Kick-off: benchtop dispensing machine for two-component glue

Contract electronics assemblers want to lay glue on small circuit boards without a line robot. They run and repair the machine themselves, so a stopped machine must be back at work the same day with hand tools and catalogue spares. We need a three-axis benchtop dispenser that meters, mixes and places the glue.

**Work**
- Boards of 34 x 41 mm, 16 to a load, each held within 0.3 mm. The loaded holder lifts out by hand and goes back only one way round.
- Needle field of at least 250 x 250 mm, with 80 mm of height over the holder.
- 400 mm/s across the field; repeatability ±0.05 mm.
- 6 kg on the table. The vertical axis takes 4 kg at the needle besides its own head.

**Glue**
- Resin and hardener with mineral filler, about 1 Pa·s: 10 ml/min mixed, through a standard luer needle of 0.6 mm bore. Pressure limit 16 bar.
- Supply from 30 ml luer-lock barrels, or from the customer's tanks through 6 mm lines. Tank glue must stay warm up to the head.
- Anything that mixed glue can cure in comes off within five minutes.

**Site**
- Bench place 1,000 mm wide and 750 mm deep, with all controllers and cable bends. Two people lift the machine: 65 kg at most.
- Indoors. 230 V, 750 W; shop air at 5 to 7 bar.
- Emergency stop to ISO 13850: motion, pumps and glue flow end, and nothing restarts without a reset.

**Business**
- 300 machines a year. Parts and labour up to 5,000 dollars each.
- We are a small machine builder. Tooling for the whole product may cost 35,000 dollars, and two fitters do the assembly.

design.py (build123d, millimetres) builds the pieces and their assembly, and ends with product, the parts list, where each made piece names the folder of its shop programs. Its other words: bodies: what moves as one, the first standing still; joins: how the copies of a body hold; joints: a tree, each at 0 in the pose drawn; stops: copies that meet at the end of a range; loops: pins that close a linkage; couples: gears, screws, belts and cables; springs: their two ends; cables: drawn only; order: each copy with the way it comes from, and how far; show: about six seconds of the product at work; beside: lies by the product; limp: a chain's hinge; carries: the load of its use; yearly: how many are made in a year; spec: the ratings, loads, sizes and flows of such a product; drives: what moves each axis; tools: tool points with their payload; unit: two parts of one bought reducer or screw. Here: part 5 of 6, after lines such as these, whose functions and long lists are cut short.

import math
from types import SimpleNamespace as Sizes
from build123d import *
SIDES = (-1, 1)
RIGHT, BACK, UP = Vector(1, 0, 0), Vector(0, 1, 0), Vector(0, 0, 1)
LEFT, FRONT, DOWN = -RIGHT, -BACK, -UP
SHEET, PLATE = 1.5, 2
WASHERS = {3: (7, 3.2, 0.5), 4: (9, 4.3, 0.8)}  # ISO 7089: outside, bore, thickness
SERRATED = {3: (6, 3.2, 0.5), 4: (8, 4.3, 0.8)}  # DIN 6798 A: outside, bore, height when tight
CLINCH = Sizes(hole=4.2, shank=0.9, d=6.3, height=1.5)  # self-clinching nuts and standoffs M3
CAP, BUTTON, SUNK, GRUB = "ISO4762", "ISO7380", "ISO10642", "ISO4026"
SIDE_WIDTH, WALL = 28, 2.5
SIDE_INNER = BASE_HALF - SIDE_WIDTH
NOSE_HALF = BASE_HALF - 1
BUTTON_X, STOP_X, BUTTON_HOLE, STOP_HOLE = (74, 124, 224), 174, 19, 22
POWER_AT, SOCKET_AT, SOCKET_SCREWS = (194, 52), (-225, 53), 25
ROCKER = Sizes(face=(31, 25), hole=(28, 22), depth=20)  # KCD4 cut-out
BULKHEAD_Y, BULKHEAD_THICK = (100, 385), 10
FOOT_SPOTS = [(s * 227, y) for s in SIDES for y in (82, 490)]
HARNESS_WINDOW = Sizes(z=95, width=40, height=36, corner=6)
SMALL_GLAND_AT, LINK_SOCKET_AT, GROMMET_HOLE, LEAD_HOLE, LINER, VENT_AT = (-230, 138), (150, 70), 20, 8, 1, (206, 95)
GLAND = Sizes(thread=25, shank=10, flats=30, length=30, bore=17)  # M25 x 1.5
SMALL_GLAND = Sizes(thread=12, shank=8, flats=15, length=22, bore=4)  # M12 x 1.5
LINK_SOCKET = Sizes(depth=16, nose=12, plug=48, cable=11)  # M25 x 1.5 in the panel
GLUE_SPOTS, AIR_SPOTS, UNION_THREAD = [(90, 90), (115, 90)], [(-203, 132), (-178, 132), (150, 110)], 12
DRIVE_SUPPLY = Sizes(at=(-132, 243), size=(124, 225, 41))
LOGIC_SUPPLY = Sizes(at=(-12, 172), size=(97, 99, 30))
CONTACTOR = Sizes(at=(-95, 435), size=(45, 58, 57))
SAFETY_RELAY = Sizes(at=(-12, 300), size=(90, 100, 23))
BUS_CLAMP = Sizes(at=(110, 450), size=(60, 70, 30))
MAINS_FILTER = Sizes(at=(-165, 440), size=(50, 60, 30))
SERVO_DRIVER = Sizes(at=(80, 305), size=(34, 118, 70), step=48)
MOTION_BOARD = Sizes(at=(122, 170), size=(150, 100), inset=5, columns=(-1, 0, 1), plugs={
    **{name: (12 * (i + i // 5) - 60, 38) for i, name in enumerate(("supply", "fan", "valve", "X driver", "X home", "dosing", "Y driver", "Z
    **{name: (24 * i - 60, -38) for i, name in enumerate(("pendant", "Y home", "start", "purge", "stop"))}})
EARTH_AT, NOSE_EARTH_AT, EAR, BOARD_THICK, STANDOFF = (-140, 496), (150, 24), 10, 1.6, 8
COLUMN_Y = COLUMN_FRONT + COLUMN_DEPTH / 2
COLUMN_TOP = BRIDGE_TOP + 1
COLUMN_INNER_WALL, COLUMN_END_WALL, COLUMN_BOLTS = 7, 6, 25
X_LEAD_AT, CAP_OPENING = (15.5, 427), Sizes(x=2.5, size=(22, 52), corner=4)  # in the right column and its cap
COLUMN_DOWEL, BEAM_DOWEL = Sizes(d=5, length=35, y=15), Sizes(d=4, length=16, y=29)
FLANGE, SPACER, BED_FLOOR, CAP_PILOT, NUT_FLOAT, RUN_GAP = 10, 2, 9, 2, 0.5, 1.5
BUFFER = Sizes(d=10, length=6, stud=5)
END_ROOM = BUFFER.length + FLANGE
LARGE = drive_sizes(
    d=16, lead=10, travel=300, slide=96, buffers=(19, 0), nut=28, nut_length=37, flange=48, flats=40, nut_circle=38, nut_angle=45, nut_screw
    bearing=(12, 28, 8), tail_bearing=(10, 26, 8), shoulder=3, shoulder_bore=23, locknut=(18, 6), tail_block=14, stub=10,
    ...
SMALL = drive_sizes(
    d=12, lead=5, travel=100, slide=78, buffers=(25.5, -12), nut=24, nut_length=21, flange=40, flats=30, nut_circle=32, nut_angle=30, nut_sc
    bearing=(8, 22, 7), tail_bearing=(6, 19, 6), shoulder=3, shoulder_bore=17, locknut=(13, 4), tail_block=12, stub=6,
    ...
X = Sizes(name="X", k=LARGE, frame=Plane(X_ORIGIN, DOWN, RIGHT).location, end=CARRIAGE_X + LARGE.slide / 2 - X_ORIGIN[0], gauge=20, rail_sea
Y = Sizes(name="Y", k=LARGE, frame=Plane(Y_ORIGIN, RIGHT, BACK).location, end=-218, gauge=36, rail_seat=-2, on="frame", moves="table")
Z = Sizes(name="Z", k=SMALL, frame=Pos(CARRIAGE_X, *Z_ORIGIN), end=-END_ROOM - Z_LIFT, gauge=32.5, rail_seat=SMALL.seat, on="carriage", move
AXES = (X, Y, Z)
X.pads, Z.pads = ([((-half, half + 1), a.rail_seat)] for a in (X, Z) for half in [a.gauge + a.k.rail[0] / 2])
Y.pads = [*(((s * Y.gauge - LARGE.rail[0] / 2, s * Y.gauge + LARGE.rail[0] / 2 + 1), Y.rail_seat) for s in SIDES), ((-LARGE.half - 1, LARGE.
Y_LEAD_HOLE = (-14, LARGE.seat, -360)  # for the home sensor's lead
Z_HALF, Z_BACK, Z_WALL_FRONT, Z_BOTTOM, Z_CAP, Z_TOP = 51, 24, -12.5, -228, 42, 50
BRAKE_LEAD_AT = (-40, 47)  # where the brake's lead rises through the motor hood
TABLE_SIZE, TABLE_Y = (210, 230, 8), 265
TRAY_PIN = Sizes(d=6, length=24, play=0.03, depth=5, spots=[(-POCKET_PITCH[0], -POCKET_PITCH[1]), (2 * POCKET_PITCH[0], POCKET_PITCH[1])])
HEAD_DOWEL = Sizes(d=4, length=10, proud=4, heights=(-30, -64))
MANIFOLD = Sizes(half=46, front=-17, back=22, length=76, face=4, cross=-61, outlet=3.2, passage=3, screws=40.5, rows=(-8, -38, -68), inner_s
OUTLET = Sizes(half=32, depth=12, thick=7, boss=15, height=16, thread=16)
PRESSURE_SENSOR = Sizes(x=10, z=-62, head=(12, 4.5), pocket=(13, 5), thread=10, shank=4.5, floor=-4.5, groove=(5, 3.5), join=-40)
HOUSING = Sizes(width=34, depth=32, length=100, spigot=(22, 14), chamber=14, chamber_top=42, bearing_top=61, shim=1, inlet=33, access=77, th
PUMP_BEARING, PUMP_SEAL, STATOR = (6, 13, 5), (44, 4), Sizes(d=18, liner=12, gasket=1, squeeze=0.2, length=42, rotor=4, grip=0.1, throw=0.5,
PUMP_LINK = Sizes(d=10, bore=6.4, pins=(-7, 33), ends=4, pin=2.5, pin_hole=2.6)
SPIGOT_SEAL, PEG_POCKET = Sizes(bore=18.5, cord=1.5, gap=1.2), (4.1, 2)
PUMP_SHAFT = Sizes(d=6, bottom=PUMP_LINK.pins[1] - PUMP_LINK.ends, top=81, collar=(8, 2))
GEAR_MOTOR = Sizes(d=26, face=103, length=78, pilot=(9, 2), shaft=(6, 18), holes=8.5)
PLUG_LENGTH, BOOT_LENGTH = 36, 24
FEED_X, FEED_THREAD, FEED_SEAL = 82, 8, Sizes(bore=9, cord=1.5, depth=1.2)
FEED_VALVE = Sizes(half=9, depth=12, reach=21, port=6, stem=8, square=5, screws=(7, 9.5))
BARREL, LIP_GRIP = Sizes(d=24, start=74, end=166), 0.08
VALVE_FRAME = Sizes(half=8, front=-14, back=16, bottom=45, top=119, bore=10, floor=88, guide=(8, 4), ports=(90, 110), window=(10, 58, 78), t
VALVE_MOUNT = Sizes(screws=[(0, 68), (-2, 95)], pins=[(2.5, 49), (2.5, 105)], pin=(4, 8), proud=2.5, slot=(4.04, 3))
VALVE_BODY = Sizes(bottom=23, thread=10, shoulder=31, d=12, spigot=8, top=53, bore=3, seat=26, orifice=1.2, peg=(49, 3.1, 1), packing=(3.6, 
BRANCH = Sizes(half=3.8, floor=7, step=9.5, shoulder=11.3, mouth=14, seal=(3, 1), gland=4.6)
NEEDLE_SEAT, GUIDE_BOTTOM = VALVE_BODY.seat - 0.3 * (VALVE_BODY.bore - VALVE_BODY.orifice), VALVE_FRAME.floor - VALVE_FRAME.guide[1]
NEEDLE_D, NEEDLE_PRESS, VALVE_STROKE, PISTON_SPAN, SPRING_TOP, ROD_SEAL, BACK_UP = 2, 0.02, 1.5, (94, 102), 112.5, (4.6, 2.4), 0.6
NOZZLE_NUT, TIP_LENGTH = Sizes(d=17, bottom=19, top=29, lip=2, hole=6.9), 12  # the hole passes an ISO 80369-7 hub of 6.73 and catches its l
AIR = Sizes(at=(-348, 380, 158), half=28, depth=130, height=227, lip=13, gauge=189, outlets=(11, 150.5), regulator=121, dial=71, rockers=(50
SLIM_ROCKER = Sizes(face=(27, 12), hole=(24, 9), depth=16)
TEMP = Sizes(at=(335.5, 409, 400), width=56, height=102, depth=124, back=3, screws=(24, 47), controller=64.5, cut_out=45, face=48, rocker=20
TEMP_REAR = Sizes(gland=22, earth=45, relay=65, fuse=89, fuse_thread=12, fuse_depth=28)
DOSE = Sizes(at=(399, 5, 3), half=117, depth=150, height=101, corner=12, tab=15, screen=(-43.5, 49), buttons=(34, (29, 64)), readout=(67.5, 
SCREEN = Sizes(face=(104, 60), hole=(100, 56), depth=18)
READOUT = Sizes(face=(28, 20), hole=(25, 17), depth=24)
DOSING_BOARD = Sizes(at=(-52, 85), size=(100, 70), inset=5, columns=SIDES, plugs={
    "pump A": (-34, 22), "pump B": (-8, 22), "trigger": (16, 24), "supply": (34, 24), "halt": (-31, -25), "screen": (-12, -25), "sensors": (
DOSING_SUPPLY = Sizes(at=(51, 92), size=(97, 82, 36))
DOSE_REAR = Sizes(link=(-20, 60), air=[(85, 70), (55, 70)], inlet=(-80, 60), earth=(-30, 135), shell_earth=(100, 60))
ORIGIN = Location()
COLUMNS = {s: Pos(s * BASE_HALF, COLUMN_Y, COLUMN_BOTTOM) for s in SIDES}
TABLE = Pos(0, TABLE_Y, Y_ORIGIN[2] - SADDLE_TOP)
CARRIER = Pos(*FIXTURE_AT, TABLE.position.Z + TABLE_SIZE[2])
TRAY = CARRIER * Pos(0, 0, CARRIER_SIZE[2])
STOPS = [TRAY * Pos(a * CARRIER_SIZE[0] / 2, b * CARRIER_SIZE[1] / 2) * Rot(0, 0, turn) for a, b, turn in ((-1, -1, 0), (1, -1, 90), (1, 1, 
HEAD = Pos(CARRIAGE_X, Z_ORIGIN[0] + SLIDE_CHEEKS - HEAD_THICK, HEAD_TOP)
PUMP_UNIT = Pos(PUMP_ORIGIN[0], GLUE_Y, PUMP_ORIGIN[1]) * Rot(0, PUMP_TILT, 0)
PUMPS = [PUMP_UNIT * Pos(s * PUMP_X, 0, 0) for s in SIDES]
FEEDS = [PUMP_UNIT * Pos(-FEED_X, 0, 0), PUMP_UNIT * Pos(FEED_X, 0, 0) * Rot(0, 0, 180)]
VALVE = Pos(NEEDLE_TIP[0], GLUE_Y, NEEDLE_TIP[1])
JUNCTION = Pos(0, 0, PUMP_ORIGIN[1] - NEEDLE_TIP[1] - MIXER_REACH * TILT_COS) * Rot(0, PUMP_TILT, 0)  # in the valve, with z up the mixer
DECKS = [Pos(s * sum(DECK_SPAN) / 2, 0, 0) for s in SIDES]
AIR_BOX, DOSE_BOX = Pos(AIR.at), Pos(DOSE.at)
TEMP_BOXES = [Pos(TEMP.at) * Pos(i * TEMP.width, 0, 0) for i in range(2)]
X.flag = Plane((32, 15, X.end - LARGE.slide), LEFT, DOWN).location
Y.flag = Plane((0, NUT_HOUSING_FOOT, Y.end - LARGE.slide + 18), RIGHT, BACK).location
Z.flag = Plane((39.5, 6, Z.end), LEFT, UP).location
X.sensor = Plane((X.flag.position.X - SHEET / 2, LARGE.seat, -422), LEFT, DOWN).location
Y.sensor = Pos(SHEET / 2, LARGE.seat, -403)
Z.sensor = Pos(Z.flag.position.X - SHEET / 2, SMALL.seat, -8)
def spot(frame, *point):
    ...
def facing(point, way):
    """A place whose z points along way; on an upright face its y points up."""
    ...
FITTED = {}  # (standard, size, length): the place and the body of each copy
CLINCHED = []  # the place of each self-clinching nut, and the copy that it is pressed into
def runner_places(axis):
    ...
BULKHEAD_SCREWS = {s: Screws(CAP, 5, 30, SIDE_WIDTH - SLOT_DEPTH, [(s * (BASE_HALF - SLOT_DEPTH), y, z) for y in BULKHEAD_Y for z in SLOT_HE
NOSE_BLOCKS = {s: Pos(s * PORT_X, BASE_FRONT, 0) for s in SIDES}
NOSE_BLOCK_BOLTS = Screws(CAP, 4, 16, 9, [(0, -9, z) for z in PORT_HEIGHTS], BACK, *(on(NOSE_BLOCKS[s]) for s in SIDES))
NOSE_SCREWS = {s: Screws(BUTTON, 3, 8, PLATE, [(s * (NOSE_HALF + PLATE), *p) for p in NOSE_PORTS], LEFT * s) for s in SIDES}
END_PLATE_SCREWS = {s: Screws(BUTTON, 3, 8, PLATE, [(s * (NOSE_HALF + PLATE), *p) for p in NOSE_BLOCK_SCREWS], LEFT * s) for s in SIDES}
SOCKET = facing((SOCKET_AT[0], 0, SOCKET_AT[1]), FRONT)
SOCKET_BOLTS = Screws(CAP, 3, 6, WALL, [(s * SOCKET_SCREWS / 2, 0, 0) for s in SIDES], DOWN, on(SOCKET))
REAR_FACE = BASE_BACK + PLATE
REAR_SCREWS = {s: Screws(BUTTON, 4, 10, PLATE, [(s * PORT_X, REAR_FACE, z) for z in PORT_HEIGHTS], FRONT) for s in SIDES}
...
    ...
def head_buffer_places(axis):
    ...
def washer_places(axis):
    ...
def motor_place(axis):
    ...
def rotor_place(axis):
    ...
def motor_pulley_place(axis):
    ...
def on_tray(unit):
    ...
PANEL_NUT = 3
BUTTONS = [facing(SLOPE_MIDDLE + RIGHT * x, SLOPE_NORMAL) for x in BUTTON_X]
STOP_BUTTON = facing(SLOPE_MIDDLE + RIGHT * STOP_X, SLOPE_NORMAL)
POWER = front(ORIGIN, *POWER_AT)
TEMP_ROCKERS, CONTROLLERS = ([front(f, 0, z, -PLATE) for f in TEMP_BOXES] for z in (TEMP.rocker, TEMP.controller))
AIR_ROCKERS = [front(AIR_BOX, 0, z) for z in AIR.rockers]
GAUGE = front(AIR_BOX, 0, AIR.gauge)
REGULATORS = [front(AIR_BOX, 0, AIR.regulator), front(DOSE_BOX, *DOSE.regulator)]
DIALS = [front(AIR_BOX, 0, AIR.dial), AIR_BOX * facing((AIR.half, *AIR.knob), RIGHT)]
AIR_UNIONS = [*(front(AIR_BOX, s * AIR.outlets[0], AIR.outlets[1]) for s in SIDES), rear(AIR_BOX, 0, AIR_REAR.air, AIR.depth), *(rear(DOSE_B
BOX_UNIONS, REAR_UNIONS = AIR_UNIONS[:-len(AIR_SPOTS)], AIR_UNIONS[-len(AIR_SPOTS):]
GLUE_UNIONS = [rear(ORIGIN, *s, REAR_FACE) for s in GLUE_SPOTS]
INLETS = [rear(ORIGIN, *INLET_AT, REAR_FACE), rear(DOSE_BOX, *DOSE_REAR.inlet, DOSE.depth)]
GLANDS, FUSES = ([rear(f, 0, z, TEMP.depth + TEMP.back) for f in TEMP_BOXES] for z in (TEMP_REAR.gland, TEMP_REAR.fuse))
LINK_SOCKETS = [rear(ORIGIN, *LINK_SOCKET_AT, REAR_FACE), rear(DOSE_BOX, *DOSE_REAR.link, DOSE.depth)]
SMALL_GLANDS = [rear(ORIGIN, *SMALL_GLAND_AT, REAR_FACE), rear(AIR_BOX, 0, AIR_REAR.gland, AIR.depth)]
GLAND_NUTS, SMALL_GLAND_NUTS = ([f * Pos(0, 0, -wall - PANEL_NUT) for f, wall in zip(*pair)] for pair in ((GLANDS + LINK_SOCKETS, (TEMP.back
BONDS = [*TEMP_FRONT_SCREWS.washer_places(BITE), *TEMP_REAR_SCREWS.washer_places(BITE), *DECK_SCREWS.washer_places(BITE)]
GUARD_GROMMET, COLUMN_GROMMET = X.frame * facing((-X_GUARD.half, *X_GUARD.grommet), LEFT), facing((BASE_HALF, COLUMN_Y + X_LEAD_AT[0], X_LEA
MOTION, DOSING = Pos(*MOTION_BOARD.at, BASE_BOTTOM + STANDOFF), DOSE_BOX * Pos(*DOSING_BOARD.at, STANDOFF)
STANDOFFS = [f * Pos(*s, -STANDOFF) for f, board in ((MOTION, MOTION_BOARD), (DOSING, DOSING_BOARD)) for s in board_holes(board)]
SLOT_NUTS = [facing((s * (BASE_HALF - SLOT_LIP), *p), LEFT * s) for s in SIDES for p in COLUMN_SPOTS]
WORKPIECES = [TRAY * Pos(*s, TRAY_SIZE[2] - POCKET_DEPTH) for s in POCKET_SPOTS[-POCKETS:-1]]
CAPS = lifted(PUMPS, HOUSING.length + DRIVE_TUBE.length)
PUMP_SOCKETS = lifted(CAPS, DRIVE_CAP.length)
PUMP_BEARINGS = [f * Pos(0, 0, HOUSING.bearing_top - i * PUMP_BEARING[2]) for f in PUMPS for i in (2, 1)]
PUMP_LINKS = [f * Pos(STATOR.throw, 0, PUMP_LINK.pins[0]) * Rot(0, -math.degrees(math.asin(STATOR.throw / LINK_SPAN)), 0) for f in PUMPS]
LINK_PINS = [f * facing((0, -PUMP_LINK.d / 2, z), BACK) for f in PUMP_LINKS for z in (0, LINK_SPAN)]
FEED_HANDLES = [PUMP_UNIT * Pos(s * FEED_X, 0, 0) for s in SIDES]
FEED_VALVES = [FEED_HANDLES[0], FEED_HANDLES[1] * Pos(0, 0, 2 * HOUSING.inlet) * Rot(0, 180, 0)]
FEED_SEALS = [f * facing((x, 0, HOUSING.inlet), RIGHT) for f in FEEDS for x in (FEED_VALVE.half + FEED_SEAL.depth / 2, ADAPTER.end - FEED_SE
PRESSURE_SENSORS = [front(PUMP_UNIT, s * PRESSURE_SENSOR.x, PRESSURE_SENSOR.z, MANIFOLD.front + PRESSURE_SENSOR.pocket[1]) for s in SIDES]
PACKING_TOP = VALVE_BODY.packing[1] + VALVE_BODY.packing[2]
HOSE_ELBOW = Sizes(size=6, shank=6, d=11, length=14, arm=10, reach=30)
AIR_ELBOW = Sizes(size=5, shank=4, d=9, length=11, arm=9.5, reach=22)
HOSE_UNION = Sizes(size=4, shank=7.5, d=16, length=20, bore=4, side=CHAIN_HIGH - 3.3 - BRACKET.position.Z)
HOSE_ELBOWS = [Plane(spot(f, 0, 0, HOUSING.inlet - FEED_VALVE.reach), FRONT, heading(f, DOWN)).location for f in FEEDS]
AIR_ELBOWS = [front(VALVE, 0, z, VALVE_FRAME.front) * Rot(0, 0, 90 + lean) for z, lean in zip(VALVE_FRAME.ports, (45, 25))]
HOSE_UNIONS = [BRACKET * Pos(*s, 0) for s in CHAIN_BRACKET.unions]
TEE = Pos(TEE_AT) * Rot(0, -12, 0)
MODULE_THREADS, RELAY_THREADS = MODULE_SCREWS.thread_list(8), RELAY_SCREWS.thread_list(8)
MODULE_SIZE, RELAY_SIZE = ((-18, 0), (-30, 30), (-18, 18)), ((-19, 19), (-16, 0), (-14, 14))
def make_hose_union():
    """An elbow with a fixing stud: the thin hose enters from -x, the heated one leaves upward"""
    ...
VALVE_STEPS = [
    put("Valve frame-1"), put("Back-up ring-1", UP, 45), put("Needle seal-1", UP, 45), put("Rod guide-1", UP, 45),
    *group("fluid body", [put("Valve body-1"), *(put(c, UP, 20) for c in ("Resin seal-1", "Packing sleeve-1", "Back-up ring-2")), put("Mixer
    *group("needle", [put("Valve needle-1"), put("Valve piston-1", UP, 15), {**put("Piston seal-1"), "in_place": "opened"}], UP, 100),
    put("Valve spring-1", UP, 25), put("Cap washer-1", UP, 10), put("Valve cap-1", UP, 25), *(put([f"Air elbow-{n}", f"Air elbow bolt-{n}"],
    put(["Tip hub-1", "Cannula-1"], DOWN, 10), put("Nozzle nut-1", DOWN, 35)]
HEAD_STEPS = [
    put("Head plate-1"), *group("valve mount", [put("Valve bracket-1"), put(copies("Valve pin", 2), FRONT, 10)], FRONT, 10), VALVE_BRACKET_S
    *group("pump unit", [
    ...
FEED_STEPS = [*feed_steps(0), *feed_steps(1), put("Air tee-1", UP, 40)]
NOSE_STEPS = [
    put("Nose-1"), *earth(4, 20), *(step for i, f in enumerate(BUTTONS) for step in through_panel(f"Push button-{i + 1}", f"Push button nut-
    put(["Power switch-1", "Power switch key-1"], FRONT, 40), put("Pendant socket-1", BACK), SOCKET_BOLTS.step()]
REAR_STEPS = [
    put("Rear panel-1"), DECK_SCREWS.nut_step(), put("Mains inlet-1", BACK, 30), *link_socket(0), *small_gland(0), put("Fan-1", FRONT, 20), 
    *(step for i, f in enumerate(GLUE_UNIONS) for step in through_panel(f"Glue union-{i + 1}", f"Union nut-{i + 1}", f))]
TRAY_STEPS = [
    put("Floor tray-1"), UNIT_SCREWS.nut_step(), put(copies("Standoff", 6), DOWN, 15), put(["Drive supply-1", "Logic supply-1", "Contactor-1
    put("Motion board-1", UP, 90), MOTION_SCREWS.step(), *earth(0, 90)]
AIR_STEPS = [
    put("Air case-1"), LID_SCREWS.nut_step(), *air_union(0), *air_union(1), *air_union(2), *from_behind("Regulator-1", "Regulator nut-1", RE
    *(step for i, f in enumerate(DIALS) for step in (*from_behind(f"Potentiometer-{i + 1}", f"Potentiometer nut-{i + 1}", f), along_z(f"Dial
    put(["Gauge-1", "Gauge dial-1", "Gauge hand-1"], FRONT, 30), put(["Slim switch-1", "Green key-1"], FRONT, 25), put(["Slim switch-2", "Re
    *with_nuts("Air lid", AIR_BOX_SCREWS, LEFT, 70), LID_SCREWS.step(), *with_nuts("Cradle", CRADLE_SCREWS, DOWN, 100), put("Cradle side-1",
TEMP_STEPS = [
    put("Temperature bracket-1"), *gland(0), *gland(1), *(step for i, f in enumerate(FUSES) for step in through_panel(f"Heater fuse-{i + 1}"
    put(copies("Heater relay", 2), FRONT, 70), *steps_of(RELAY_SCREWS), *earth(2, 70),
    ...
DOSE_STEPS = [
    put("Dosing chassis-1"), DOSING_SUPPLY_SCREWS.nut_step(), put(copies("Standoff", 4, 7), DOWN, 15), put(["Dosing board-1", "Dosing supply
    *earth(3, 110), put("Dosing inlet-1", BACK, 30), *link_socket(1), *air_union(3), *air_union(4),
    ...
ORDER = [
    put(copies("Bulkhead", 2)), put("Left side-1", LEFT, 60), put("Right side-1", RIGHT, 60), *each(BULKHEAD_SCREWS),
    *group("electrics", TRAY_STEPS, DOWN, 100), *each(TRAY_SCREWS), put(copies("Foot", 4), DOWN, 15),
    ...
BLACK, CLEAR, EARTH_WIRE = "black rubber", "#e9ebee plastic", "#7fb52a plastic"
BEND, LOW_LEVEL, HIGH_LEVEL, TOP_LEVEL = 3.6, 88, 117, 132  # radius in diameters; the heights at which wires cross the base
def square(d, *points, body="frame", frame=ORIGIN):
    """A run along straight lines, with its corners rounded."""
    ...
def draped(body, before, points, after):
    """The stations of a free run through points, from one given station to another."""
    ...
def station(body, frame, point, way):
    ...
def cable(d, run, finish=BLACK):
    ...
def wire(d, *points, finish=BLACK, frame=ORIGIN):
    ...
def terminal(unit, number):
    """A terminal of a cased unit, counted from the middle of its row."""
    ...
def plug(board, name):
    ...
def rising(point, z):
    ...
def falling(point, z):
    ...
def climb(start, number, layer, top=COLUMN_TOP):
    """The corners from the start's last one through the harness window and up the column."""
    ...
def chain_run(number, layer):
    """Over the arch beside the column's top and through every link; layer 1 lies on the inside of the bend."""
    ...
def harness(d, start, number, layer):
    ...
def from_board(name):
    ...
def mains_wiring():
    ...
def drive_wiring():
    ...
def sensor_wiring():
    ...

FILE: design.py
def control_wiring():
    def from_button(frame, depth, side=0):
        return [spot(frame, side, 0, -depth), spot(frame, side, 0, -depth - 30)]

    yield wire(4, *rising(terminal(LOGIC_SUPPLY, 3), LOW_LEVEL), *falling(plug(MOTION_BOARD, "supply"), LOW_LEVEL))
    for frame, name in zip(BUTTONS, ("start", "purge")):
        yield wire(3, *from_button(frame, 30), *falling(plug(MOTION_BOARD, name), LOW_LEVEL + 4))
    for d, frame, depth, number in ((4, STOP_BUTTON, 34, -1), (3, BUTTONS[2], 30, 0)):
        yield wire(d, *from_button(frame, depth), (120 + 8 * number, 125, LOW_LEVEL + 10), (30 + 8 * number, 250, LOW_LEVEL + 10), *falling(terminal(SAFETY_RELAY, number), LOW_LEVEL + 10))
    yield wire(3, *rising(terminal(LOGIC_SUPPLY, 1), LOW_LEVEL - 10), *falling(terminal(SAFETY_RELAY, -2), LOW_LEVEL - 10))
    yield wire(3, *rising(plug(MOTION_BOARD, "stop"), LOW_LEVEL - 2), (40, 260, LOW_LEVEL - 2), *falling(terminal(SAFETY_RELAY, -3), LOW_LEVEL - 2))
    yield wire(3, *rising(terminal(SAFETY_RELAY, -4), HIGH_LEVEL - 8), *falling(terminal(CONTACTOR, 2), HIGH_LEVEL - 8))
    yield wire(4, *from_link(4), (60, 410, LOW_LEVEL - 4), (60, 368, LOW_LEVEL - 4), *falling(terminal(SAFETY_RELAY, 1), LOW_LEVEL - 4))
    pendant = plug(MOTION_BOARD, "pendant")
    yield wire(4, spot(SOCKET, 0, 0, -WALL - 10), (SOCKET_AT[0], 60, SOCKET_AT[1]), (-150, 60, 72), (pendant.X, 60, 72), *falling(pendant, 72))
    yield wire(3, *rising(plug(MOTION_BOARD, "brake"), TOP_LEVEL + 6), *falling(terminal(DRIVERS[2], 1), TOP_LEVEL + 6))
    hub = spot(FAN, 0, 0, 15)
    yield wire(3, *rising(plug(MOTION_BOARD, "fan"), LOW_LEVEL - 6), (-60, 270, LOW_LEVEL - 6), (-60, 480, hub.Z), (hub.X, 490, hub.Z), hub)
    (x, z), inside, y = SMALL_GLAND_AT, SMALL_GLANDS[1].position, REAR_FACE + SMALL_GLAND.length + 12
    yield wire(3, *rising(plug(MOTION_BOARD, "valve"), LOW_LEVEL + 4), (-50, 290, LOW_LEVEL + 4), (-200, 370, HIGH_LEVEL), (x, 480, z), (x, y, z), (-325, y, z), (-325, y, inside.Z - 20), (inside.X, y, inside.Z),
               spot(AIR_BOX, 0, 110, AIR_REAR.gland), spot(TIMER, MODULE_SIZE[0][0], 5, 10))


SOLENOID_BOTTOM, TIMER_TOP = (f.position.Z - AIR.at[2] + z for f, z in zip((SOLENOID, TIMER), MODULE_SIZE[2]))


def air_box_lines():
    a, face = AIR, AIR.half - SHEET + MODULE_SIZE[0][0]
    regulator, outlet = SHEET + 36, SHEET + 14
    for points in (
            [(0, a.depth - outlet, AIR_REAR.air), (0, 75, AIR_REAR.air), (0, 75, a.regulator - 7), (0, regulator, a.regulator - 7)],
            [(-8, regulator, a.regulator + 7), (-8, 72, a.regulator + 7), (face, 72, a.regulator + 7)], [(0, 22, a.gauge), (17, 90, a.gauge), (17, 90, SOLENOID_BOTTOM + 36)],
            [(a.outlets[0], 55, a.outlets[1]), (a.outlets[0], outlet, a.outlets[1])], [(face, 64, a.outlets[1]), (-a.outlets[0], 64, a.outlets[1]), (-a.outlets[0], outlet, a.outlets[1])]):
        yield wire(4, *points, finish=CLEAR, frame=AIR_BOX)
    timer = TIMER.position - AIR_BOX.position + Vector(-9, MODULE_SIZE[1][0], 0)
    for z, depth, rise in ((a.dial, SHEET + 5.5, 4), *((z, SLIM_ROCKER.depth, rise) for z, rise in zip(a.rockers, (-4, -12)))):
        yield wire(2.5, (0, depth, z), (0, depth + 10, z), timer + Vector(0, -10, rise), timer + UP * rise, frame=AIR_BOX)
    yield wire(2.5, (a.half - SHEET - 3, a.knob[0] + 6, a.knob[1]), (22, 43, a.knob[1]), (22, 43, timer.Z + 12), (22, timer.Y, timer.Z + 12), frame=AIR_BOX)
    yield wire(3, (16, 100, TIMER_TOP), (16, 100, SOLENOID_BOTTOM), frame=AIR_BOX)
    for i, loop in enumerate(([(-364, 332, 287), (-365, 298, 237), (-358, 306, 184), (-343, 334, 162)], [(-346, 335, 288), (-355, 303, 238), (-351, 310, 190), (-341, 338, 168)])):
        z, union = 162 + 6.2 * i, spot(REAR_UNIONS[i], 0, 0, 9)
        behind = square(6, (-332, 360, z), (-315, 377, z), (-315, 540 + 7 * i, z), (-305, 570 + 7 * i, 112 - 7 * i), (union.X, 575 + 7 * i, union.Z - 8), union)
        first = station("frame", AIR_UNIONS[i], (0, 0, 9), UP)
        yield cable(6, [first, *draped("frame", first, loop, behind[0]), *behind[1:]], CLEAR)


def link_pin(socket, i):
    """A point of a link socket's back, one of six, and the point 20 ahead of it."""
    x, y = (6.5 * f(math.radians(60 * i)) for f in (math.sin, math.cos))
    return [spot(LINK_SOCKETS[socket], x, y, -LINK_SOCKET.depth - out) for out in (0, 20)]


def from_link(i):
    return link_pin(0, i)


def link_lines():
    """One cable with a plug at each end, and one air tube, run from the dosing controller along the bench under the base and in at its rear."""
    for i, name in enumerate(("trigger", "pump A", "pump B", "sensors", "halt")):
        pin_, start = link_pin(1, i), spot(DOSE_BOX, plug(DOSING_BOARD, name))
        yield wire(4, *rising(start, pin_[0].Z), *pin_[::-1])
    for d, ends, reach, lane_y, finish in ((LINK_SOCKET.cable, LINK_SOCKETS[::-1], LINK_SOCKET.plug, 300, BLACK), (4, (BOX_UNIONS[-1], REAR_UNIONS[-1]), 9, 320, CLEAR)):
        (start, end), floor, bend = (spot(f, 0, 0, reach) for f in ends), d / 2 + 0.5, 4.5 * d + 10
        under = end.X - 100 + (lane_y - 300)
        yield wire(d, start, start + BACK * bend, (310, lane_y, floor), (under, lane_y, floor), (under, end.Y + bend, floor), end + BACK * bend, end, finish=finish)


def dosing_wiring():
    board, inlet = DOSING_BOARD, Vector(DOSE_REAR.inlet[0], DOSE.depth - INLET.depth, DOSE_REAR.inlet[1])
    yield wire(4, inlet, inlet + FRONT * 20, (0, 100, 82), *falling(terminal(DOSING_SUPPLY, -2), 82), frame=DOSE_BOX)
    start = inlet + Vector(12, 0, -6)
    lug, side = (spot(DOSE_BOX.inverse() * EARTH_LUGS[i], -14, 0, 2.5) for i in (3, 5))
    yield wire(3, start, start + FRONT * 22, (start.X, start.Y - 22, 30), (start.X, lug.Y, 30), (start.X, lug.Y, lug.Z), lug, finish=EARTH_WIRE, frame=DOSE_BOX)
    yield wire(3, *rising(lug + Vector(3, 0, 1.5), 36), (side.X, lug.Y, 36), (side.X, lug.Y, side.Z), side, finish=EARTH_WIRE, frame=DOSE_BOX)
    yield wire(4, *rising(terminal(DOSING_SUPPLY, -1), 74), *falling(plug(board, "supply"), 74), frame=DOSE_BOX)
    for name, (x, z), depth in (("screen", DOSE.screen, SCREEN.depth), ("readout", DOSE.readout, READOUT.depth), *((n, (DOSE.buttons[0], z), 30) for n, z in zip(("stop", "start"), DOSE.buttons[1]))):
        yield wire(3, (x, depth, z), (x, depth + 12, z), *[(-5, depth + 14, 40)] * (z < 40), *falling(plug(board, name), max(z, 40)), frame=DOSE_BOX)
    x, z = DOSE.regulator
    for (ux, uz), side in zip(DOSE_REAR.air, (7, -7)):
        yield wire(4, (ux, DOSE.depth - SHEET - 14, uz), (ux, 110, uz), (x + side, 65, z), (x + side, SHEET + 36, z), finish=CLEAR, frame=DOSE_BOX)
    yield wire(3, (x, SHEET + 36, z + 9), (x, 52, z + 9), (x, 52, DOSE.readout[1]), (x, READOUT.depth, DOSE.readout[1]), finish=CLEAR, frame=DOSE_BOX)
    yield wire(4, *from_link(0), (152, 440, HIGH_LEVEL), *from_board("dosing")[::-1])


def heater_wiring():
    """230 V comes up the column to the first box and is looped on to the second."""
    back, z = TEMP.depth + TEMP.back, TEMP_REAR.gland

    def inward(i, x):
        return [spot(TEMP_BOXES[i], *p) for p in ((x, back + GLAND.length + 18, z - 4), (x, back - 18, z - 4), (x, 70, TEMP.rocker), (x, ROCKER.depth - PLATE, TEMP.rocker))]

    start, feed = terminal(LOGIC_SUPPLY, -1), inward(0, -3.5)
    yield wire(5, *climb([*rising(start, LOW_LEVEL - 6), (215, 232, LOW_LEVEL - 6)], 3, 2, COLUMN_TOP + 24), (298, 510, COLUMN_TOP + 24), (298, feed[0].Y, 470), *feed)
    yield wire(5, *inward(0, 3.5)[::-1], *inward(1, -3.5))
    lug = spot(EARTH_LUGS[2], -11, 0, 4)
    yield wire(3, feed[-1] + LEFT * 6, feed[-2] + LEFT * 6, (lug.X, lug.Y - 16, lug.Z), lug, finish=EARTH_WIRE)
    rear_face = CONTROLLER.depth - PLATE
    for frame in TEMP_BOXES:
        fuse, tip = TEMP_REAR.fuse, back - TEMP_REAR.fuse_depth
        yield wire(3, (10, ROCKER.depth - PLATE, TEMP.rocker), (20, tip + 3, TEMP.rocker), (20, tip + 3, fuse), (5, tip + 3, fuse), frame=frame)
        yield wire(3, (0, tip, fuse), (0, rear_face, fuse - 6), frame=frame)
        for x in (-8, 8):
            yield wire(3, (x, rear_face, TEMP_REAR.relay), (x, TEMP.depth + RELAY_SIZE[1][0], TEMP_REAR.relay), frame=frame)


def to_head(run, place, points, last):
    """From the chain's end round the Z unit's right side, then free up behind the pumps."""
    end, (column, row) = run[-1][1], divmod(place, 3)
    x, z = 44 + 6 * row, 566 + 6 * column
    side = square(5.5, end, (x, end.Y, end.Z), (x, 430, end.Z - 4), (x, 396, z - 6), (x + 22, 376, z + 22), body="carriage")[1:]
    return run + side + draped("head", side[-1], points, last)


TUBE_TIE, TUBE_SPAN = Vector(-55, 296, 460), 4.5

def head_lines():
    for pump, socket in zip(PUMPS, PUMP_SOCKETS):
        yield cable(4, [station("head", pump, (0, 0, GEAR_MOTOR.face + GEAR_MOTOR.length), UP), station("head", socket, (0, 0, -9), UP)])
    loops = ([(150, 360, 660), (186, 355, 697), (209, 350, 716), (222, 333, 713)], [(160, 366, 655), (205, 360, 692), (236, 350, 704), (253, 332, 698)])
    for i, loop in enumerate(loops):
        yield cable(5.5, to_head(harness(5.5, from_link(i + 1), i, 0), i, loop, station("head", PUMP_SOCKETS[i], (0, 0, PLUG_LENGTH + BOOT_LENGTH), DOWN)))
    y, rim = MANIFOLD.front + PRESSURE_SENSOR.groove[1] / 2, PRESSURE_SENSOR.head[0] / 2
    first, second, join = (Vector(x, y, z) for x, z in SENSOR_GROOVE[:3])
    down = square(3, (0, 20, 196), (0, y, 120), join, second + (join - second).normalized() * rim, body="head", frame=PUMP_UNIT)
    yield cable(3, to_head(harness(3, from_link(3), 2.35, 1), 7, [(140, 368, 640), (182, 358, 648)], down[0]) + down[1:])
    yield cable(3, square(3, first + RIGHT * rim, second + LEFT * rim, body="head", frame=PUMP_UNIT))
    heaters = ([(155, 352, 668), (196, 345, 702), (222, 334, 708), (229, 313, 692), (206, 297, 660), (171, 293, 621), (115, 291, 559), (68, 288, 521), (36, 288, 507)],
               [(165, 358, 660), (212, 352, 696), (240, 343, 696), (251, 333, 672), (252, 318, 622), (238, 292, 550), (205, 281, 479), (170, 285, 436)])
    for i, (points, frame, elbow) in enumerate(zip(heaters, TEMP_BOXES, HOSE_ELBOWS)):
        chain, out = chain_run(2 + i, 0), spot(frame, 0, TEMP.depth + GLAND.length + 24, TEMP_REAR.gland + 4)
        lead = square(5, spot(frame, 0, CONTROLLER.depth - PLATE, 48), spot(frame, 0, 92, 48), out + FRONT * 68, out, (292, out.Y, 480 - 7 * i), (292, 490, chain[0][1].Z), chain[0][1] - chain[0][2] * 32, chain[0][1])
        last = ["head", spot(elbow, HOSE_ELBOW.reach - 4, 0, HOSE_ELBOW.length / 2) + RIGHT * HOSE_ELBOW.arm / 2, Vector(-2, 0, -i).normalized()]
        yield cable(5, to_head(lead + chain[1:], 2 + i, points, last))
    for i, elbow in enumerate(AIR_ELBOWS):
        inside, dx = spot(REAR_UNIONS[i], 0, 0, -SHEET - 14), 5 * i
        start = [inside, (inside.X, 404 - 6 * i, inside.Z), (-90, 404 - 6 * i, LOW_LEVEL + 4), (50, 404 - 6 * i, LOW_LEVEL + 4)]
        points = [(150, 376, 672 - dx), (190, 374, 702 - dx), (200, 356, 721 - dx), (182, 332, 712 - dx), (125, 297, 665 - dx), (76 + dx, 294, 622), (-12 + dx, 290, 543), (-46 + dx, 292, 505), TUBE_TIE + RIGHT * TUBE_SPAN * (i - 0.5), (-58 + 1.8 * dx, 297, 415 + 2 * dx)]
        yield cable(4, to_head(harness(4, start, 4 + i, 0), 4 + i, points, station("head", elbow, (AIR_ELBOW.reach, 0, AIR_ELBOW.length / 2), LEFT)), CLEAR)
    start = [spot(REAR_UNIONS[-1], 0, 0, -SHEET - 14)]
    yield cable(4, to_head(harness(4, start, 3, 1), 6, [(165, 368, 655), (203, 342, 666), (223, 312, 664), (243, 299, 668)], station("head", TEE, (0, 0, -18), UP)), CLEAR)
    for s, feed, points in zip(SIDES, FEEDS, ([(228, 306, 735), (195, 322, 740), (150, 322, 712)], [(254, 313, 731), (259, 328, 718), (261, 330, 670), (264, 322, 612)])):
        first = station("head", TEE, (6 * s, 0, 10), UP)
        yield cable(4, [first, *draped("head", first, points, station("head", feed, (0, 0, BARREL.end + 24), DOWN))], CLEAR)


HOSE_D = 14
HOSE_ARCHES = ([(62, 440, 680), (42, 372, 705), (36, 291, 705), (50, 225, 690), (61, 182, 656), (55, 174, 617), (35, 186, 580), (8, 203, 546), (-8, 236, 514)],
               [(74, 455, 686), (58, 385, 711), (53, 300, 710), (67, 218, 685), (76, 169, 649), (93, 146, 592), (116, 153, 529), (137, 188, 468), (146, 232, 426)])


def on_hose(i, number):
    """A point of a heated hose's arch, and the hose's direction there."""
    before, point, after = map(Vector, HOSE_ARCHES[i][number - 1:number + 2])
    return point, ((point - before).normalized() + (after - point).normalized()).normalized()


HOSE_TIES = [facing(*on_hose(0, 5)), facing(*on_hose(1, 6))]
(LEFT_HOSE, HOSE_WAY), (RIGHT_HOSE, _) = on_hose(0, 3), on_hose(1, 3)
TWIN_TIE = Plane((LEFT_HOSE + RIGHT_HOSE) / 2, RIGHT_HOSE - LEFT_HOSE, (RIGHT_HOSE - LEFT_HOSE).cross(HOSE_WAY).cross(RIGHT_HOSE - LEFT_HOSE) * -1).location


def glue_lines():
    """A 6 mm hose from each rear union to the carriage, and a heated one in spiral wrap from there to the pump."""
    for i, (inlet, union, elbow, arch) in enumerate(zip(GLUE_UNIONS, HOSE_UNIONS, HOSE_ELBOWS, HOSE_ARCHES)):
        run = harness(6, [spot(inlet, 0, 0, -PLATE - 14)], 4 + i, 1)
        yield cable(6, run + [station("carriage", union, (-HOSE_UNION.d / 2, 0, HOSE_UNION.side), RIGHT)])
        first = station("carriage", union, (0, 0, HOSE_UNION.length), UP)
        run = draped("head", first, arch, station("head", elbow, (HOSE_ELBOW.reach, 0, HOSE_ELBOW.length / 2), LEFT))
        yield cable(HOSE_D, [first, *(["carriage", *s[1:]] for s in run[:4]), *run[4:]])


CABLES = [c for lines in (mains_wiring, drive_wiring, sensor_wiring, control_wiring, air_box_lines, link_lines, dosing_wiring, heater_wiring, head_lines, glue_lines) for c in lines()]


def placed(shape, places):
    return [place * shape for place in places]


def screws(*kind):
    return placed(make_screw(*kind), [place for place, _ in FITTED[kind]])


if __name__ == "__main__":
    assembly = Compound(children=[
        ORIGIN * make_left_side(),  # Left side-1
        ORIGIN * make_right_side(),  # Right side-1
        *placed(make_bulkhead(), [Pos(0, y, 0) for y in BULKHEAD_Y]),  # Bulkhead
        *placed(make_deck(), DECKS),  # Deck
        ORIGIN * make_nose(),  # Nose-1
        *placed(make_nose_block(), NOSE_BLOCKS.values()),  # Nose block
        *placed(make_nose_end_plate(), [Pos(-NOSE_HALF - PLATE, 0, 0), Pos(NOSE_HALF, 0, 0)]),  # Nose end plate
        ORIGIN * make_rear_panel(),  # Rear panel-1
        ORIGIN * make_floor_tray(),  # Floor tray-1
        *placed(make_foot(), [Pos(*s, 0) for s in FOOT_SPOTS]),  # Foot
        *placed(make_push_button(BUTTON_HOLE), BUTTONS),  # Push button
        *placed(make_nut(BUTTON_HOLE, BUTTON_HOLE + 3, PANEL_NUT), lifted(BUTTONS, -WALL - PANEL_NUT)),  # Push button nut
        STOP_BUTTON * make_stop_button(),  # Stop button-1
        STOP_BUTTON * Pos(0, 0, -WALL - PANEL_NUT) * make_nut(STOP_HOLE, STOP_HOLE + 5, PANEL_NUT),  # Stop button nut-1
        POWER * make_rocker(ROCKER, WALL),  # Power switch-1
        POWER * make_rocker_key(ROCKER),  # Power switch key-1
        SOCKET * make_socket(),  # Pendant socket-1
        INLETS[0] * make_mains_inlet(PLATE),  # Mains inlet-1
        FAN * make_fan(),  # Fan-1
        *placed(make_gland(GLAND), GLANDS),  # Gland
        *placed(make_link_socket(), LINK_SOCKETS),  # Link socket
        *placed(make_link_plug(), LINK_SOCKETS),  # Link plug
        *placed(make_nut(GLAND.thread, GLAND.flats, PANEL_NUT), GLAND_NUTS),  # Gland nut
        *placed(make_gland(SMALL_GLAND), SMALL_GLANDS),  # Small gland
        *placed(make_nut(SMALL_GLAND.thread, SMALL_GLAND.flats, PANEL_NUT), SMALL_GLAND_NUTS),  # Small gland nut
        facing((SIDE_INNER, COLUMN_Y, HARNESS_WINDOW.z), RIGHT) * make_liner((HARNESS_WINDOW.width, HARNESS_WINDOW.height), HARNESS_WINDOW.corner, SIDE_WIDTH + COLUMN_INNER_WALL),  # Window liner-1
        *placed(make_union(UNION_THREAD, 4, PLATE), GLUE_UNIONS),  # Glue union
        *placed(make_union(UNION_THREAD, 4, SHEET), AIR_UNIONS),  # Air union
        *placed(make_ring(11, 6.2, 2.5), lifted(AIR_UNIONS, 9)),  # Air union collar
        *placed(make_nut(UNION_THREAD, 15, PANEL_NUT), lifted(GLUE_UNIONS, -PLATE - PANEL_NUT) + lifted(BOX_UNIONS, -SHEET - PANEL_NUT) + lifted(REAR_UNIONS, -PLATE - PANEL_NUT)),  # Union nut
        on_tray(DRIVE_SUPPLY) * make_unit(DRIVE_SUPPLY),  # Drive supply-1
        on_tray(LOGIC_SUPPLY) * make_unit(LOGIC_SUPPLY),  # Logic supply-1
        on_tray(CONTACTOR) * make_unit(CONTACTOR),  # Contactor-1
        on_tray(SAFETY_RELAY) * make_unit(SAFETY_RELAY),  # Safety relay-1
        on_tray(BUS_CLAMP) * make_unit(BUS_CLAMP),  # Bus clamp-1
        on_tray(MAINS_FILTER) * make_unit(MAINS_FILTER),  # Mains filter-1
        *placed(make_unit(SERVO_DRIVER), map(on_tray, DRIVERS)),  # Servo driver
        *placed(make_ring(CLINCH.hole, 3, STANDOFF), STANDOFFS),  # Standoff
        *placed(make_clinch_nut(), [place for place, _ in CLINCHED]),  # Clinch nut
        MOTION * make_motion_board(),  # Motion board-1
        *placed(make_ring(*SERRATED[3]), BONDS),  # Serrated washer
        *placed(make_ring(*SERRATED[4]), EARTH_SEATS),  # Earth washer
        *placed(make_earth_lug(), EARTH_LUGS),  # Earth lug
        *placed(make_nut(4, 7, 3.8), lifted(EARTH_LUGS, 1)),  # Earth nut

        COLUMNS[-1] * make_left_column(),  # Left column-1
        COLUMNS[1] * make_right_column(),  # Right column-1
        COLUMN_CAPS[-1] * make_column_cap(),  # Column cap-1
        COLUMN_CAPS[1] * make_harness_cap(),  # Harness cap-1
        COLUMN_CAPS[1] * Pos(CAP_OPENING.x, 0, -1.5) * make_liner(CAP_OPENING.size, CAP_OPENING.corner, 5),  # Cap liner-1
        COLUMN_GROMMET * make_grommet(COLUMN_INNER_WALL, LEAD_HOLE),  # Column grommet-1
        *placed(make_slot_nut(), SLOT_NUTS),  # Slot nut
        *placed(make_dowel(COLUMN_DOWEL.d, COLUMN_DOWEL.length), [facing(p, RIGHT * s) for s in SIDES for p in COLUMN_DOWELS[s]]),  # Column dowel
        *placed(make_dowel(BEAM_DOWEL.d, BEAM_DOWEL.length), [X.frame * facing(p, DOWN * s) * Pos(0, 0, -COLUMN_INNER_WALL) for s in SIDES for p in BEAM_DOWELS[s]]),  # Beam dowel
        X.frame * make_beam(),  # Beam-1
        BEAM_COVER_AT * make_beam_cover(),  # Beam cover-1
        X.frame * make_x_carriage(),  # X carriage-1
        X.frame * make_x_tail_block(),  # X tail block-1
        X.frame * make_x_motor_guard(),  # X motor guard-1
        GUARD_GROMMET * make_grommet(SHEET),  # Guard grommet-1
        Y.frame * make_y_bed(),  # Y bed-1
        Y.frame * facing(Y_LEAD_HOLE, FRONT) * make_grommet(BED_FLOOR, LEAD_HOLE),  # Lead grommet-1
        Y.frame * make_y_cover(),  # Y cover-1
        Y.frame * make_y_end_plate(),  # Y end plate-1
        Y.frame * make_y_tail_block(),  # Y tail block-1
        Y.frame * make_y_saddle(),  # Y saddle-1
        Y.frame * make_y_nut_housing(),  # Y nut housing-1
        *placed(make_bearing_block(), on_axes(LARGE, ORIGIN)),  # Bearing block
        *placed(make_bearing_cap(), on_axes(LARGE, ORIGIN)),  # Bearing cap
        *placed(make_motor_plate(), on_axes(LARGE, ORIGIN)),  # Motor plate
        *placed(make_ring(*WASHERS[LARGE.plate_screw]), on_axes(LARGE, washer_places)),  # Washer
        *placed(make_rail(LARGE), on_axes(LARGE, rail_places)),  # Rail
        *placed(make_runner(LARGE), on_axes(LARGE, runner_places)),  # Runner
        *placed(make_ball_screw(LARGE), on_axes(LARGE, ORIGIN)),  # Ball screw

        *placed(make_ball_nut(LARGE), on_axes(LARGE, nut_place)),  # Ball nut
        *placed(make_buffer(BUFFER.length), on_axes(LARGE, tail_buffer_places, head_buffer_places) + on_axes(SMALL, tail_buffer_places)),  # Buffer
        *placed(make_inner_ring(LARGE.bearing), on_axes(LARGE, pair_places)),  # Thrust inner ring
        *placed(make_outer_ring(LARGE.bearing), on_axes(LARGE, pair_places)),  # Thrust outer ring
        *placed(make_inner_ring(LARGE.tail_bearing), on_axes(LARGE, tail_place)),  # Tail inner ring
        *placed(make_outer_ring(LARGE.tail_bearing), on_axes(LARGE, tail_place)),  # Tail outer ring
        *placed(make_spacer(LARGE), on_axes(LARGE, (0, 0, LARGE.pair_end))),  # Spacer
        *placed(make_nut(LARGE.bearing[0], *LARGE.locknut), on_axes(LARGE, (0, 0, LARGE.pair_end + SPACER))),  # Lock nut
        *placed(make_servo(LARGE), on_axes(LARGE, motor_place)),  # Servo
        *placed(make_servo_rotor(LARGE), on_axes(LARGE, rotor_place)),  # Servo rotor
        *placed(make_key(LARGE, LARGE.stub), on_axes(LARGE, (0, 0, LARGE.pulley_start))),  # Screw key
        *placed(make_key(LARGE, LARGE.shaft), on_axes(LARGE, motor_pulley_place)),  # Motor key
        *placed(make_pulley(LARGE, LARGE.stub), on_axes(LARGE, (0, 0, LARGE.pulley_start))),  # Screw pulley
        *placed(make_pulley(LARGE, LARGE.shaft), on_axes(LARGE, motor_pulley_place)),  # Motor pulley
        *placed(make_belt(LARGE), on_axes(LARGE, ORIGIN)),  # Belt
        *placed(make_home_sensor(), [a.frame * a.sensor for a in AXES]),  # Home sensor
        *placed(make_sensor_flag(), [a.frame * a.flag for a in AXES]),  # Sensor flag

        TABLE * make_table(),  # Table-1
        *placed(make_dowel(TRAY_PIN.d, TRAY_PIN.length), [CARRIER * Pos(*s, -TABLE_SIZE[2]) for s in TRAY_PIN.spots]),  # Tray pin
        CARRIER * make_carrier(),  # Carrier-1
        TRAY * make_work_tray(),  # Work tray-1
        *placed(make_corner_stop(), STOPS),  # Corner stop
        *placed(make_workpiece(), WORKPIECES[:2]),  # Violet workpiece
        WORKPIECES[2] * make_workpiece(),  # Green workpiece-1

        Z.frame * make_z_body(),  # Z body-1
        Z.frame * make_z_top_cap(),  # Z top cap-1
        Z.frame * make_z_cover(),  # Z cover-1
        Z.frame * make_z_slide(),  # Z slide-1
        Z.frame * make_z_motor_hood(),  # Z motor hood-1
        Z.frame * make_z_bearing_block(),  # Z bearing block-1
        Z.frame * make_z_bearing_cap(),  # Z bearing cap-1
        Z.frame * make_z_tail_block(),  # Z tail block-1
        Z.frame * make_z_motor_plate(),  # Z motor plate-1
        *placed(make_ring(*WASHERS[SMALL.plate_screw]), on_axes(SMALL, washer_places)),  # Z washer
        *placed(make_rail(SMALL), on_axes(SMALL, rail_places)),  # Z rail
        *placed(make_runner(SMALL), on_axes(SMALL, runner_places)),  # Z runner
        Z.frame * make_ball_screw(SMALL),  # Z ball screw-1
        *placed(make_ball_nut(SMALL), on_axes(SMALL, nut_place)),  # Z ball nut
        *placed(make_buffer(END_ROOM), on_axes(SMALL, head_buffer_places)),  # Z top buffer
        *placed(make_inner_ring(SMALL.bearing), on_axes(SMALL, pair_places)),  # Z thrust inner ring
        *placed(make_outer_ring(SMALL.bearing), on_axes(SMALL, pair_places)),  # Z thrust outer ring
        *placed(make_inner_ring(SMALL.tail_bearing), on_axes(SMALL, tail_place)),  # Z tail inner ring
        *placed(make_outer_ring(SMALL.tail_bearing), on_axes(SMALL, tail_place)),  # Z tail outer ring
        Z.frame * Pos(0, 0, SMALL.pair_end) * make_spacer(SMALL),  # Z spacer-1
        Z.frame * Pos(0, 0, SMALL.pair_end + SPACER) * make_nut(SMALL.bearing[0], *SMALL.locknut),  # Z lock nut-1
        *placed(make_servo(SMALL), on_axes(SMALL, motor_place)),  # Z servo
        *placed(make_servo_rotor(SMALL), on_axes(SMALL, rotor_place)),  # Z servo rotor
        Z.frame * Pos(0, 0, SMALL.pulley_start) * make_key(SMALL, SMALL.stub),  # Z screw key-1
        *placed(make_key(SMALL, SMALL.shaft), on_axes(SMALL, motor_pulley_place)),  # Z motor key
        Z.frame * Pos(0, 0, SMALL.pulley_start) * make_pulley(SMALL, SMALL.stub),  # Z screw pulley-1
        *placed(make_pulley(SMALL, SMALL.shaft), on_axes(SMALL, motor_pulley_place)),  # Z motor pulley
        Z.frame * make_belt(SMALL),  # Z belt-1
        Z.frame * Pos(0, 0, Z_TOP) * make_screw_brake(),  # Screw brake-1
        Z.frame * Pos(0, 0, Z_TOP) * make_brake_hub(),  # Brake hub-1
        Z.frame * Pos(*BRAKE_LEAD_AT, Z_TOP) * make_grommet(SHEET, LEAD_HOLE),  # Hood grommet-1
        BRACKET * make_chain_bracket(),  # Chain bracket-1
        *placed(make_hose_union(), HOSE_UNIONS),  # Hose union
        *placed(make_lock_nut(), [f * facing((0, 0, -PLATE), DOWN) for f in HOSE_UNIONS]),  # Hose union nut
        CHAIN_ANCHOR * make_chain_anchor(),  # Chain anchor-1
        *placed(make_chain_link(), LINKS),  # Chain link
        CHAIN_END * make_chain_end(),  # Chain end-1

        HEAD * make_head_plate(),  # Head plate-1
        *placed(make_dowel(HEAD_DOWEL.d, HEAD_DOWEL.length), [HEAD * facing(p, BACK) * Pos(0, 0, -HEAD_DOWEL.proud) for p in HEAD_DOWELS]),  # Head dowel
        PUMP_UNIT * make_manifold(),  # Manifold-1
        *placed(make_pressure_sensor(), PRESSURE_SENSORS),  # Pressure sensor
        PUMP_UNIT * make_face_plate(),  # Face plate-1
        PUMP_UNIT * make_outlet_plate(),  # Outlet plate-1
        *placed(make_screw(GRUB, 5, 5), [PUMP_UNIT * facing((s * MANIFOLD.half, 0, MANIFOLD.cross), RIGHT * s) for s in SIDES]),  # Manifold plug
        PUMP_UNIT * make_mixer(),  # Mixer-1
        PUMP_UNIT * Pos(0, 0, -MANIFOLD.length - OUTLET.height - 1) * make_mixer_nut(),  # Mixer nut-1
        *placed(make_pump_housing(), PUMPS),  # Pump housing
        *placed(make_pump_shaft(), PUMPS),  # Pump shaft
        *placed(make_inner_ring(PUMP_BEARING), PUMP_BEARINGS),  # Pump inner ring
        *placed(make_outer_ring(PUMP_BEARING), PUMP_BEARINGS),  # Pump outer ring
        *placed(make_ring(PUMP_BEARING[1] + 0.2, PUMP_SHAFT.d - 0.2, PUMP_SEAL[1]), lifted(PUMPS, PUMP_SEAL[0])),  # Lip seal
        *placed(make_ring(PUMP_BEARING[1] - 0.5, 9, HOUSING.bearing_top - 2 * PUMP_BEARING[2] - sum(PUMP_SEAL)), lifted(PUMPS, sum(PUMP_SEAL))),  # Seal spacer
        *placed(make_o_ring(SPIGOT_SEAL.bore, SPIGOT_SEAL.cord), lifted(PUMPS, -HOUSING.spigot[1] - SPIGOT_SEAL.gap / 2)),  # Spigot seal
        *placed(make_ring(PUMP_BEARING[1] - 0.5, 9, HOUSING.shim), lifted(PUMPS, HOUSING.bearing_top)),  # Pump shim
        *placed(make_pump_link(), PUMP_LINKS),  # Pump link
        *placed(make_dowel(PUMP_LINK.pin, PUMP_LINK.d), LINK_PINS),  # Link pin
        *placed(make_rotor(), [f * Pos(STATOR.throw, 0, 0) for f in PUMPS]),  # Rotor
        *placed(make_stator(), PUMPS),  # Stator
        *placed(make_stator_sleeve(), PUMPS),  # Stator sleeve
        *placed(make_screw(GRUB, FEED_THREAD, 6), [f * facing((-s * HOUSING.width / 2, 0, HOUSING.inlet), LEFT * s) for s, f in zip(SIDES, PUMPS)]),  # Port plug
        *placed(make_plug_knob(5, 8, 13, 7), [front(f, 0, HOUSING.inlet, BLEED_SEAT) for f in PUMPS]),  # Bleed screw
        *placed(make_drive_tube(), PUMPS),  # Drive tube
        *placed(make_gear_motor(), lifted(PUMPS, GEAR_MOTOR.face)),  # Gear motor
        *placed(make_gear_motor_shaft(), lifted(PUMPS, GEAR_MOTOR.face)),  # Gear motor shaft
        *placed(make_coupling(), PUMPS),  # Coupling
        *placed(make_drive_cap(), CAPS),  # Drive cap
        *placed(make_pump_socket(), PUMP_SOCKETS),  # Pump socket
        *placed(make_pump_plug(), PUMP_SOCKETS),  # Pump plug
        *placed(make_plug_boot(), PUMP_SOCKETS),  # Plug boot
        *placed(make_inlet_adapter(), FEEDS),  # Inlet adapter
        *placed(make_o_ring(FEED_SEAL.bore, FEED_SEAL.cord), FEED_SEALS),  # Feed seal
        FEED_VALVES[0] * make_feed_valve(DOWN),  # Left feed valve-1
        FEED_VALVES[1] * make_feed_valve(UP),  # Right feed valve-1
        *placed(make_feed_handle(), FEED_HANDLES),  # Feed valve handle
        *placed(make_luer_adapter(), lifted(FEEDS, HOUSING.inlet + FEED_VALVE.reach)),  # Luer adapter
        *placed(make_barrel(), FEEDS),  # Barrel
        *placed(make_barrel_piston(), FEEDS),  # Barrel piston
        *placed(make_barrel_cap(), FEEDS),  # Barrel cap
        *placed(make_elbow(**vars(HOSE_ELBOW)), HOSE_ELBOWS),  # Hose elbow
        TEE * make_tee(),  # Air tee-1
        VALVE * make_valve_bracket(),  # Valve bracket-1
        *placed(make_dowel(*VALVE_MOUNT.pin), [VALVE * facing((x, VALVE_FRAME.back - VALVE_MOUNT.proud, z), BACK) for x, z in VALVE_MOUNT.pins]),  # Valve pin
        VALVE * make_valve_frame(),  # Valve frame-1
        VALVE * make_valve_body(),  # Valve body-1
        VALVE * make_valve_needle(),  # Valve needle-1
        VALVE * make_valve_piston(),  # Valve piston-1
        VALVE * make_rod_guide(),  # Rod guide-1
        VALVE * make_valve_cap(),  # Valve cap-1
        VALVE * make_nozzle_nut(),  # Nozzle nut-1
        VALVE * Pos(0, 0, PISTON_SPAN[1]) * make_valve_spring(),  # Valve spring-1
        VALVE * Pos(0, 0, sum(PISTON_SPAN) / 2) * make_o_ring(7, 1.5),  # Piston seal-1
        VALVE * Pos(0, 0, GUIDE_BOTTOM - (ROD_SEAL[1] - BACK_UP) / 2) * make_o_ring(NEEDLE_D, 1.5),  # Needle seal-1
        VALVE * Pos(0, 0, PACKING_TOP - VALVE_BODY.packing[2] / 2) * make_o_ring(NEEDLE_D, 1),  # Resin seal-1
        VALVE * Pos(0, 0, PACKING_TOP) * make_ring(VALVE_BODY.packing[0] - 0.1, NEEDLE_D + 0.1, VALVE_BODY.top - BACK_UP - PACKING_TOP),  # Packing sleeve-1
        VALVE * JUNCTION * Pos(0, 0, (BRANCH.step + BRANCH.shoulder) / 2) * make_o_ring(*BRANCH.seal),  # Mixer seal-1
        *placed(make_ring(ROD_SEAL[0] - 0.04, NEEDLE_D + 0.04, BACK_UP), [VALVE * Pos(0, 0, z) for z in (GUIDE_BOTTOM - ROD_SEAL[1], VALVE_BODY.top - BACK_UP)]),  # Back-up ring
        VALVE * Pos(0, 0, VALVE_FRAME.top) * make_ring(15, VALVE_FRAME.thread + 0.2, 1),  # Cap washer-1
        *placed(make_banjo(), AIR_ELBOWS),  # Air elbow
        *placed(make_banjo_bolt(), AIR_ELBOWS),  # Air elbow bolt
        *placed(make_cable_tie(HOSE_D), HOSE_TIES),  # Hose tie
        TWIN_TIE * make_cable_tie(HOSE_D, (RIGHT_HOSE - LEFT_HOSE).length),  # Twin hose tie-1
        Pos(TUBE_TIE) * make_cable_tie(4, TUBE_SPAN),  # Tube tie-1
        VALVE * make_tip_hub(),  # Tip hub-1
        VALVE * make_ring(0.9, 0.6, TIP_LENGTH + 3),  # Cannula-1

        AIR_BOX * make_air_case(),  # Air case-1
        AIR_BOX * make_air_lid(),  # Air lid-1
        AIR_BOX * make_cradle(),  # Cradle-1
        AIR_BOX * make_cradle_side(),  # Cradle side-1
        AIR_BOX * make_cradle_clamp(),  # Cradle clamp-1
        GAUGE * make_gauge(),  # Gauge-1
        GAUGE * Pos(0, 0, -SHEET - 4) * make_ring(GAUGE_HOLE + 6, GAUGE_HOLE, 4),  # Gauge ring-1
        GAUGE * make_gauge_dial(),  # Gauge dial-1
        GAUGE * make_gauge_hand(),  # Gauge hand-1
        *placed(make_regulator(), REGULATORS),  # Regulator
        *placed(make_nut(REGULATOR_THREAD, 27, 4), REGULATORS),  # Regulator nut
        REGULATORS[0] * Pos(0, 0, 7) * make_knob(24, 24, REGULATOR_STEM, 9, 12),  # Air knob-1
        REGULATORS[1] * Pos(0, 0, 7) * make_knob(26, 20, REGULATOR_STEM, 9, 16),  # Dosing knob-1
        *placed(make_potentiometer(), DIALS),  # Potentiometer
        *placed(make_nut(DIAL_THREAD, 10, 2), DIALS),  # Potentiometer nut
        *placed(make_knob(15, 12, 6, 9, 14), lifted(DIALS, 3)),  # Dial knob
        *placed(make_rocker(SLIM_ROCKER, SHEET), AIR_ROCKERS),  # Slim switch
        AIR_ROCKERS[0] * make_rocker_key(SLIM_ROCKER),  # Green key-1
        AIR_ROCKERS[1] * make_rocker_key(SLIM_ROCKER),  # Red key-1
        SOLENOID * make_tapped_box(*MODULE_SIZE, MODULE_THREADS),  # Solenoid valve-1
        TIMER * make_tapped_box(*MODULE_SIZE, MODULE_THREADS),  # Shot timer-1
        TEMP_BOXES[0] * make_temperature_bracket(),  # Temperature bracket-1
        *placed(make_temperature_box(), TEMP_BOXES),  # Temperature box
        *placed(make_temperature_front(), TEMP_BOXES),  # Temperature front
        *placed(make_temperature_controller(), CONTROLLERS),  # Temperature controller
        *placed(make_rocker(ROCKER, PLATE), TEMP_ROCKERS),  # Heater switch
        *placed(make_rocker_key(ROCKER), TEMP_ROCKERS),  # Heater switch key
        *placed(make_tapped_box(*RELAY_SIZE, RELAY_THREADS), RELAYS),  # Heater relay
        *placed(make_fuse_holder(), FUSES),  # Heater fuse
        *placed(make_nut(TEMP_REAR.fuse_thread, 15, PANEL_NUT), lifted(FUSES, -TEMP.back - PANEL_NUT)),  # Heater fuse nut
        DOSE_BOX * make_dosing_chassis(),  # Dosing chassis-1
        DOSE_BOX * make_dosing_shell(),  # Dosing shell-1
        DOSE_BOX * make_dosing_top(),  # Dosing top-1
        DOSING * make_dosing_board(),  # Dosing board-1
        DOSE_BOX * Pos(*DOSING_SUPPLY.at, SHEET) * make_unit(DOSING_SUPPLY),  # Dosing supply-1
        INLETS[1] * make_mains_inlet(SHEET),  # Dosing inlet-1
